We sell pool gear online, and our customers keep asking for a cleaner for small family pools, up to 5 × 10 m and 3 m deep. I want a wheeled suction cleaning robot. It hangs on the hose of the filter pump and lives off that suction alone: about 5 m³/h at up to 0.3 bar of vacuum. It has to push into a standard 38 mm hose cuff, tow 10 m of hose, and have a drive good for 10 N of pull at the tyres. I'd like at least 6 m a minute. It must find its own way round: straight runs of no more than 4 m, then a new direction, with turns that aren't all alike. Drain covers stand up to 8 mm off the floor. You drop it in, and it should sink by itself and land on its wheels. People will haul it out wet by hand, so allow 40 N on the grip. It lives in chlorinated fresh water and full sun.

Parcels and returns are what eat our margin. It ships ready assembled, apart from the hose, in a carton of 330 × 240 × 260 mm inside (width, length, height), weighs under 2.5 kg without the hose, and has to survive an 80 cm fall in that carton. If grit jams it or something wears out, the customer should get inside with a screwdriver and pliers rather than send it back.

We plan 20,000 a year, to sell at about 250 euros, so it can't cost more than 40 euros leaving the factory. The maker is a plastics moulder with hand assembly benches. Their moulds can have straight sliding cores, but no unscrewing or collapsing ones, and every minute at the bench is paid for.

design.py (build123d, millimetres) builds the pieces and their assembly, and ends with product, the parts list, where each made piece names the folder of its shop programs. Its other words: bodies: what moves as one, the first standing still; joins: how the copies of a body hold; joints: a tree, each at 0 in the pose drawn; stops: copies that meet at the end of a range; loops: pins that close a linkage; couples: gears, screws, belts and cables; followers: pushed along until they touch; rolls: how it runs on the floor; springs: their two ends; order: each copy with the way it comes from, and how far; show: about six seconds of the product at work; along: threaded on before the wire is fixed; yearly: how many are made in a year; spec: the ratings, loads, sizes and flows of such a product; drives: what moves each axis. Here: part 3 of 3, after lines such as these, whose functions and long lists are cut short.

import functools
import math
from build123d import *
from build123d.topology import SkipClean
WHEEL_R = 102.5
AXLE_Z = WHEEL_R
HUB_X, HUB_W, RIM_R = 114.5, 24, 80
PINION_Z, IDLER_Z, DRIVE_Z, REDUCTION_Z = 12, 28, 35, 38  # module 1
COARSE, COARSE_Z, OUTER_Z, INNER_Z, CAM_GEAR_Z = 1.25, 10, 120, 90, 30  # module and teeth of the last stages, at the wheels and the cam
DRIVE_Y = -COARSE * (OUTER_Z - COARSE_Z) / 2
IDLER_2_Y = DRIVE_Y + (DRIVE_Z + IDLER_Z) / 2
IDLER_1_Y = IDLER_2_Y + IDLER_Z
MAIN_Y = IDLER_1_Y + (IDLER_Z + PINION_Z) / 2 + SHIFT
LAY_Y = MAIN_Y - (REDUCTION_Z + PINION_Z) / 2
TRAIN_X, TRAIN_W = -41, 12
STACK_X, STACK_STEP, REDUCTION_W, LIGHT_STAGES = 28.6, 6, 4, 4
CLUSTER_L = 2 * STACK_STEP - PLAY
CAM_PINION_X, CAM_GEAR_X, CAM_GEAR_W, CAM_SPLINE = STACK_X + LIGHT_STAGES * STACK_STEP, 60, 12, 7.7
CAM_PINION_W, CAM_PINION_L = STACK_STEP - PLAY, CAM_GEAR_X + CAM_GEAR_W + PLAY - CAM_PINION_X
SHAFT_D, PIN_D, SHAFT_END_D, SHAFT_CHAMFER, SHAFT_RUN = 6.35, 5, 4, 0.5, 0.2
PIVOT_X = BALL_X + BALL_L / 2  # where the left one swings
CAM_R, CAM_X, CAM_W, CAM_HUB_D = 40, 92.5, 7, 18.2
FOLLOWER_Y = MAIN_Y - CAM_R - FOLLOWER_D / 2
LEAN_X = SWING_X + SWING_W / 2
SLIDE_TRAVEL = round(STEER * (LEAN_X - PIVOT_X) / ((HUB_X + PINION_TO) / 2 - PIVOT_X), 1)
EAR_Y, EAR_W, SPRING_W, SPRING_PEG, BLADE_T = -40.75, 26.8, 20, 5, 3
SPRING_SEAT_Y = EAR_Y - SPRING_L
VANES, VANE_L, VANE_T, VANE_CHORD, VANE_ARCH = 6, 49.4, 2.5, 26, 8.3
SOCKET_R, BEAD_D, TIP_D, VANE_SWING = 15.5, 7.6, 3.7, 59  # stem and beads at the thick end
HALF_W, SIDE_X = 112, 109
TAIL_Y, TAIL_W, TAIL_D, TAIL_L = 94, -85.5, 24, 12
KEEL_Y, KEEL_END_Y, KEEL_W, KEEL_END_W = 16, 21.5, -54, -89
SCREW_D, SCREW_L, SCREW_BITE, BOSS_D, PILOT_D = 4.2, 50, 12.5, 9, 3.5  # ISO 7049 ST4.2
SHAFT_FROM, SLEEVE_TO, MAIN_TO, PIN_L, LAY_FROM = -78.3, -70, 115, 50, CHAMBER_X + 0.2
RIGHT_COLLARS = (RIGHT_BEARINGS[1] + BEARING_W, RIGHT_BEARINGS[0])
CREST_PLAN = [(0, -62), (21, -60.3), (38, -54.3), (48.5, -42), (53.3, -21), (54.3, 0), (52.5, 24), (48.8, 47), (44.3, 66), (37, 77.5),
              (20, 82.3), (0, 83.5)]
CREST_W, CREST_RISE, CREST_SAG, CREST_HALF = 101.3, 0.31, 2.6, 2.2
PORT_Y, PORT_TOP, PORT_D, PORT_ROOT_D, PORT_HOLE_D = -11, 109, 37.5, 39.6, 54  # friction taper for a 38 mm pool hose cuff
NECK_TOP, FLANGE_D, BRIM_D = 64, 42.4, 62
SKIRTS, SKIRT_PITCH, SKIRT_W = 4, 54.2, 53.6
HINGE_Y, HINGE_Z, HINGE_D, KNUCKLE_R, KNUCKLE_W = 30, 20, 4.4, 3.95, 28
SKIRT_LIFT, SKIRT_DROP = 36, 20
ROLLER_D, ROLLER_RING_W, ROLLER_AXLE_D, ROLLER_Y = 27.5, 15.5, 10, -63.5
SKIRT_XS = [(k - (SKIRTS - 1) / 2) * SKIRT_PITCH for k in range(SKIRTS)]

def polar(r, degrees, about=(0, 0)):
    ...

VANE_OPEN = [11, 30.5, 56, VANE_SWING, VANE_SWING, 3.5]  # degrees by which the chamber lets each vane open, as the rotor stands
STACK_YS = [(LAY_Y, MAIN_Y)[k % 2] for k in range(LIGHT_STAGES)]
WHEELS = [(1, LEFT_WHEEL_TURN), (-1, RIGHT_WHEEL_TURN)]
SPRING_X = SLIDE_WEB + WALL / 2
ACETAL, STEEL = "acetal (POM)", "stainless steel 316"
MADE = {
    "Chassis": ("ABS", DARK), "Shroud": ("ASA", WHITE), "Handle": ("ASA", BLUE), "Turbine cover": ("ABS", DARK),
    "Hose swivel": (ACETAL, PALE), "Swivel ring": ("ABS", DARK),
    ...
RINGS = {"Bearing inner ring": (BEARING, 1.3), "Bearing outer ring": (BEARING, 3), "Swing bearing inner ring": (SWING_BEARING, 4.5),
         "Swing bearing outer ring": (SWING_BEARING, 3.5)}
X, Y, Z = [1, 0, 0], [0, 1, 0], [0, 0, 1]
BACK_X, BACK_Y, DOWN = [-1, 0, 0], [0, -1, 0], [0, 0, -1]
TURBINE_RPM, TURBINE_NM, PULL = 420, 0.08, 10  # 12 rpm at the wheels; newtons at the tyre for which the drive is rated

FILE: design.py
GRIP_AT = [0, CREST_PLAN[-1][1], AXLE_Z + CREST_W + CREST_RISE * CREST_PLAN[-1][1] - 3]
MESH_OUT, MESH_UP = 2.15, 1  # how far a gear is drawn out of mesh, in modules, and off its cradle before it lifts
SIDES = ("left", "right")
ROWS = [("front", -1, 0), ("rear", 1, SKIRTS)]


def copies(name, *numbers):
    return [f"{name}-{k}" for k in numbers]


def hinge(name, x, y, z=AXLE_Z, on="frame", axis=X, **more):
    return {"name": name, "type": "hinge", "on": on, "moves": name, "at": [x, y, z], "axis": axis, **more}


def mesh(follows, drive, ratio, *between):
    return {"follows": follows, "drive": drive, "ratio": ratio, "between": list(between)}


def put(what, way=None, travel=None):
    step = {"put": [what] if isinstance(what, str) else what}
    return {**step, "from": way, "travel": travel} if way else step


def meshed(what, way, module=1.0):
    """A gear comes down beside its mate and moves into mesh."""
    return {"put": [what], "path": [[0, way * MESH_OUT * module, MESH_UP], [0, 0, 95]]}


def bearing(k):
    return [f"Bearing inner ring-{k}", f"Bearing outer ring-{k}"]


def group(name, *steps):
    return {"group": name, "steps": list(steps)}


vanes, stages, skirts = range(1, VANES + 1), range(1, LIGHT_STAGES + 1), range(1, SKIRTS + 1)
stage_names = [f"reduction {k}" for k in stages]
swing_bearing = ["Swing bearing inner ring-1", "Swing bearing outer ring-1"]
bodies = {
    "frame": ["Chassis-1"], "swivel": ["Hose swivel-1"], "turbine": ["Turbine hub-1"], **{f"vane {k}": [f"Vane-{k}"] for k in vanes},
    "idler 1": ["Idler gear-1"], "idler 2": ["Idler gear-2"],
    "drive gear": ["Drive gear-1", "Right drive shaft-1", *copies("Bearing inner ring", 1, 2)],
    "left shaft": ["Left drive shaft-1", "Swing bearing inner ring-1"],
    **{name: [f"Reduction gear-{k}"] for k, name in zip(stages, stage_names)},
    "cam pinion": ["Cam pinion-1"], "cam": ["Cam gear-1", "Steering cam-1"],
    "steering": ["Steering slide-1", "Swing bearing outer ring-1"], "cam roller": ["Cam roller-1"],
    **{f"{name} wheel": [f"Wheel hub-{k}", f"Tyre-{k}", f"Wheel trim-{k}", *copies("Bearing outer ring", k + 2, k + 4)]
       for k, name in enumerate(SIDES, 1)},
    **{f"{name} tail roller": [f"Tail roller-{k}"] for k, name in enumerate(SIDES, 1)},
    **{f"{row} skirt {k}": [f"{row.title()} skirt-{k}"] for row, _, _ in ROWS for k in skirts},
    **{f"roller {k}": [f"Roller spool-{k}", *copies("Roller ring", 2 * k - 1, 2 * k)] for k in skirts},
}
joints = [
    hinge("turbine", 0, MAIN_Y, axis=BACK_X),
    *[hinge(f"vane {k}", 0, *polar(SOCKET_R, 360 * (k - 1) / VANES, (MAIN_Y, AXLE_Z)), on="turbine", axis=BACK_X,
            range=[-angle, VANE_SWING - angle], holds_by="load") for k, angle in zip(vanes, VANE_OPEN)],
    hinge("idler 1", TRAIN_X + TRAIN_W / 2, IDLER_1_Y), hinge("idler 2", TRAIN_X + TRAIN_W / 2, IDLER_2_Y),
    hinge("drive gear", sum(RIGHT_COLLARS) / 2, DRIVE_Y),
    *[hinge(name, STACK_X + k * STACK_STEP + CLUSTER_L / 2, y) for k, (name, y) in enumerate(zip(stage_names, STACK_YS))],
    hinge("cam pinion", CAM_PINION_X + CAM_PINION_L / 2, LAY_Y), hinge("cam", CAM_X, MAIN_Y),
    {"name": "steering", "type": "slide", "on": "frame", "moves": "steering", "at": [LEAN_X, DRIVE_Y, AXLE_Z], "axis": Y,
     "range": [0, SLIDE_TRAVEL]},
    {"name": "left shaft", "type": "ball", "on": "steering", "moves": "left shaft", "at": [LEAN_X, DRIVE_Y, AXLE_Z], "axis": X,
     "range": [-2.3, 2.3]},
    hinge("cam roller", CAM_X + CAM_W / 2, FOLLOWER_Y, on="steering"),
    *[hinge(f"{name} wheel", way * (HUB_X + HUB_W / 2), 0) for name, (way, _) in zip(SIDES, WHEELS)],
    *[hinge(f"{name} tail roller", way * (SIDE_X - TAIL_L / 2), TAIL_Y, AXLE_Z + TAIL_W) for name, (way, _) in zip(SIDES, WHEELS)],
    hinge("swivel", 0, PORT_Y, AXLE_Z + NECK_TOP, axis=Z),
    # The skirts lie on the floor, and hang on their lower stops only when the cleaner is lifted.
    *[hinge(f"{row} skirt {k}", x, way * HINGE_Y, HINGE_Z, axis=[way, 0, 0], range=[-SKIRT_DROP, SKIRT_LIFT], holds_by="load", lifted=True)
      for row, way, _ in ROWS for k, x in zip(skirts, SKIRT_XS)],
    *[hinge(f"roller {k}", x, ROLLER_Y, ROLLER_D / 2, on=f"front skirt {k}") for k, x in zip(skirts, SKIRT_XS)],
]
couples = [
    mesh("idler 1", "turbine", PINION_Z / IDLER_Z, "Idler gear-1", "Turbine hub-1"),
    mesh("idler 2", "idler 1", -1, "Idler gear-2", "Idler gear-1"),
    mesh("drive gear", "idler 2", -IDLER_Z / DRIVE_Z, "Drive gear-1", "Idler gear-2"),
    mesh("right wheel", "drive gear", COARSE_Z / OUTER_Z, "Wheel hub-2", "Right drive shaft-1"),
    mesh("left shaft.turn", "drive gear", 1, "Left drive shaft-1", "Drive gear-1"),
    # While the roller lies in a notch of the cam, the pinion runs on the inner ring, and the ratio is -COARSE_Z / INNER_Z.
    mesh("left wheel", "left shaft.turn", COARSE_Z / OUTER_Z, "Wheel hub-1", "Left drive shaft-1"),
    mesh("reduction 1", "turbine", PINION_Z / REDUCTION_Z, "Reduction gear-1", "Turbine hub-1"),
    *[mesh(stage_names[k], stage_names[k - 1], -PINION_Z / REDUCTION_Z, *copies("Reduction gear", k + 1, k)) for k in stages[:-1]],
    mesh("cam pinion", stage_names[-1], -PINION_Z / REDUCTION_Z, "Cam pinion-1", f"Reduction gear-{LIGHT_STAGES}"),
    mesh("cam", "cam pinion", -COARSE_Z / CAM_GEAR_Z, "Cam gear-1", "Cam pinion-1"),
]
# The steel shafts and pins slip in, and lie between the retainer and a wall, or between the chamber and the cam.
# No press fit is the only hold: the barrel's bearings and the cover lie under the shroud, the others and the trims behind the wheel clips.
joins = [
    *[[name, "Chassis-1", "press"] for name in (*copies("Bearing outer ring", 1, 2), "Turbine cover-1")],
    *[[name, "Right drive shaft-1", "press"] for name in copies("Bearing inner ring", 1, 2)],
    ["Swing bearing inner ring-1", "Left drive shaft-1", "press"], ["Swing bearing outer ring-1", "Steering slide-1", "snap"],
    ["Swivel ring-1", "Turbine cover-1", "glue"], ["Cam roller-1", "Steering slide-1", "snap"],
    *[[f"Float-{k}", "Shroud-1", "press"] for k in (1, 2)], *[[f"Tail pin-{k}", f"Tail roller-{k}", "snap"] for k in (1, 2)],
    *[[name, "Chassis-1", "snap"]
      for name in ("Throat-1", "Shaft retainer-1", *copies("Wheel clip", 1, 2), *copies("Skirt bracket", *range(1, 2 * SKIRTS + 1)))],
    *[[name, f"Wheel hub-{k}", "press"] for k in (1, 2) for name in (f"Wheel trim-{k}", *copies("Bearing outer ring", k + 2, k + 4))],
    *[[f"{row.title()} skirt-{k}", f"Skirt bracket-{k + first}", "snap"] for row, _, first in ROWS for k in skirts],
    *[[f"Roller spool-{k}", f"Front skirt-{k}", "snap"] for k in skirts], *[[f"Tyre-{k}", f"Wheel hub-{k}", "snap"] for k in (1, 2)],
    *[[name, f"Roller spool-{k}", "snap"] for k in skirts for name in copies("Roller ring", 2 * k - 1, 2 * k)],
]
order = [
    put("Chassis-1"),
    group("rotor", put("Turbine hub-1"), put(copies("Vane", *vanes), X, 70)), put("@rotor", Z, 95),
    meshed("Idler gear-1", -1), put("Idler pin-1", BACK_X, 120), meshed("Idler gear-2", -1), put("Idler pin-2", BACK_X, 120),
    meshed("Drive gear-1", -1),
    group("right shaft", put("Right drive shaft-1"), put(bearing(1), X, 40), put(bearing(2), BACK_X, 40)),
    put("@right shaft", BACK_X, 100),
    # The reduction gears and the cam lie in their cradles until their shaft is in.
    *[meshed(f"Reduction gear-{k}", (1, -1)[k % 2]) for k in stages], meshed("Cam pinion-1", -1), put("Layshaft-1", X, 120),
    group("cam", put("Steering cam-1"), put("Cam gear-1", BACK_X, 15)), meshed("@cam", 1, COARSE),
    put("Main shaft-1", BACK_X, 260), put("Shaft retainer-1", Z, 50),
    # Each spring is squeezed into its window, and stays there. The slide goes in with a notch of the cam turned toward its roller.
    group("steering", put("Steering slide-1"), put(swing_bearing, BACK_X, 25), put("Cam roller-1", BACK_X, 12),
          {"put": copies("Steering spring", 1, 2), "path": [[0, -SPRING_PEG - 0.4, 0], [30, 0, 0]]}, put("Left drive shaft-1", X, 170)),
    put("@steering", X, 190),
    group("cover", put("Turbine cover-1"), put("Hose swivel-1", Z, 15), put("Swivel ring-1", Z, 55)), put("@cover", Z, 55),
    group("shroud", put("Shroud-1"), put(copies("Float", 1, 2), DOWN, 80)),
    put("@shroud", Z, 115), put("Screw-1", Z, 90), put("Handle-1", Z, 50), put(copies("Screw", 2, 3), Z, 110),
    *[step for k in skirts for step in (
        group(f"roller {k}", put(f"Roller spool-{k}"), put(f"Roller ring-{2 * k - 1}", BACK_X, 8), put(f"Roller ring-{2 * k}", X, 8)),
        group(f"front skirt {k}", put(f"Front skirt-{k}"), put(f"@roller {k}", [0, -1, 1], 30), put(f"Skirt bracket-{k}", Y, 25)),
        put(f"@front skirt {k}", DOWN, 70),
        group(f"rear skirt {k}", put(f"Rear skirt-{k}"), put(f"Skirt bracket-{k + SKIRTS}", BACK_Y, 25)),
        put(f"@rear skirt {k}", DOWN, 70))],
    put("Throat-1", DOWN, 65),
    *[step for k, name, out, back in zip((1, 2), SIDES, (X, BACK_X), (BACK_X, X)) for step in (
        put(f"Tail roller-{k}", Y, 30), put(f"Tail pin-{k}", out, 30),
        group(f"{name} wheel", put(f"Wheel hub-{k}"), put(bearing(k + 2), back, 15), put(bearing(k + 4), out, 15),
              put(f"Wheel trim-{k}", out, 10), put(f"Tyre-{k}", out, 30)),
        put(f"@{name} wheel", out, 35), put(f"Wheel clip-{k}", out, 45))],
]
SHOW_STEP = 1.1
SHOW = [
    (1, {"swivel": 60, "front skirt 2": SKIRT_LIFT, "front skirt 3": SKIRT_LIFT / 2}),
    (1, {"swivel": 120, "front skirt 2": 0, "front skirt 3": 0, "rear skirt 2": SKIRT_LIFT, "rear skirt 3": SKIRT_LIFT / 2}),
    (1, {"swivel": 40, "rear skirt 2": 0, "rear skirt 3": 0, "front skirt 4": SKIRT_LIFT, "front skirt 1": SKIRT_LIFT / 2}),
    (0.5, {"swivel": -60, "front skirt 4": 0, "front skirt 1": 0, "rear skirt 4": SKIRT_LIFT, "rear skirt 1": SKIRT_LIFT / 2}),
    (0.4, {"swivel": -90, "rear skirt 4": 0, "rear skirt 1": 0}),
    (0.4, {"swivel": 0}),
]
show = [{"move": {"turbine": 6 * TURBINE_RPM * SHOW_STEP * sum(share for share, _ in SHOW[:k]), **moves}, "seconds": SHOW_STEP,
         "steady": True} for k, (_, moves) in enumerate(SHOW, 1)]
product = {
    "name": "Two-wheel suction pool cleaning robot",
    "yearly": 20000,
    "pieces": {**{name: {"folder": name.lower().replace(" ", "_"), "material": material, "finish": finish}
                  for name, (material, finish) in MADE.items()},
               **{name: {"bought": unit, "material": ACETAL, "finish": "white plastic", "grams": grams}
                  for name, (unit, grams) in RINGS.items()},
               "Idler pin": {"bought": f"ISO2338 {PIN_D}x{PIN_L}", "material": STEEL, "finish": "stainless steel"},
               "Screw": {"bought": f"TAPPING {SCREW_D}x{SCREW_L}", "finish": "stainless steel"}},
    "bodies": bodies,
    "joins": joins,
    "joints": joints,
    "stops": [{"joint": f"{row} skirt {k}", "at": at, "between": [f"{row.title()} skirt-{k}", f"Skirt bracket-{k + first}"]}
              for row, _, first in ROWS for k in skirts for at in (-SKIRT_DROP, SKIRT_LIFT)],
    # The drive gear holds the left shaft's ball end, so the shaft swings as the slide moves its bearing.
    "loops": [{"between": ["drive gear", "left shaft"], "at": [PIVOT_X, DRIVE_Y, AXLE_Z], "axis": Z, "type": "slot", "along": X}],
    "couples": couples,
    # Springs hold the roller to the cam. The vanes have none: the flow and their own speed open them
    "followers": [{"joint": "steering", "between": ["Cam roller-1", "Steering cam-1"], "toward": 1},
                  *[{"joint": f"vane {k}", "between": [f"Vane-{k}", "Turbine cover-1", "Chassis-1"], "toward": 1} for k in vanes]],
    "springs": [{"copy": f"Steering spring-{k}", "from": ["frame", [SPRING_X, SPRING_SEAT_Y, AXLE_Z + way * SPRING_W]],
                 "to": ["steering", [SPRING_X, EAR_Y, AXLE_Z + way * SPRING_W]]} for k, way in ((1, 1), (2, -1))],
    "rolls": {"along": BACK_Y,
              "wheels": [["left wheel", "Tyre-1"], ["right wheel", "Tyre-2"],
                         *[[f"roller {k}", *copies("Roller ring", 2 * k - 1, 2 * k)] for k in skirts]], "driven_by": "right wheel"},
    # The only motor is the turbine, which the pool's pump turns by suction. There are no electrics and no cables.
    "drives": [{"joint": "turbine", "by": ["Turbine cover-1", "Turbine hub-1"], "rated": TURBINE_NM, "peak": 2 * TURBINE_NM,
                "speed": 6 * TURBINE_RPM}],
    "order": order,
    "show": show,
    "spec": {
        "grams": 2100,
        "depth_m": 3, "use": "outdoor, wet",
        "work": [{"drive": "turbine", "by": "fluid", "out": "right wheel", "travel": 360 * PINION_Z * COARSE_Z / (DRIVE_Z * OUTER_Z),
                  "newtons": PULL * WHEEL_R, "rated": 1000 * TURBINE_NM}],
        "loads": [{"on": "Handle-1", "newtons": 40, "way": Z, "at": GRIP_AT}],  # lifted out wet, with its hose
        # The 0.3 bar are a vacuum
        "flows": [{"of": "water", "bar": 0.3, "in": [0, PORT_Y + 4, AXLE_Z + KEEL_W + 1],
                   "out": [0, PORT_Y, AXLE_Z + PORT_TOP - 2], "bore": 8}],
    },
}
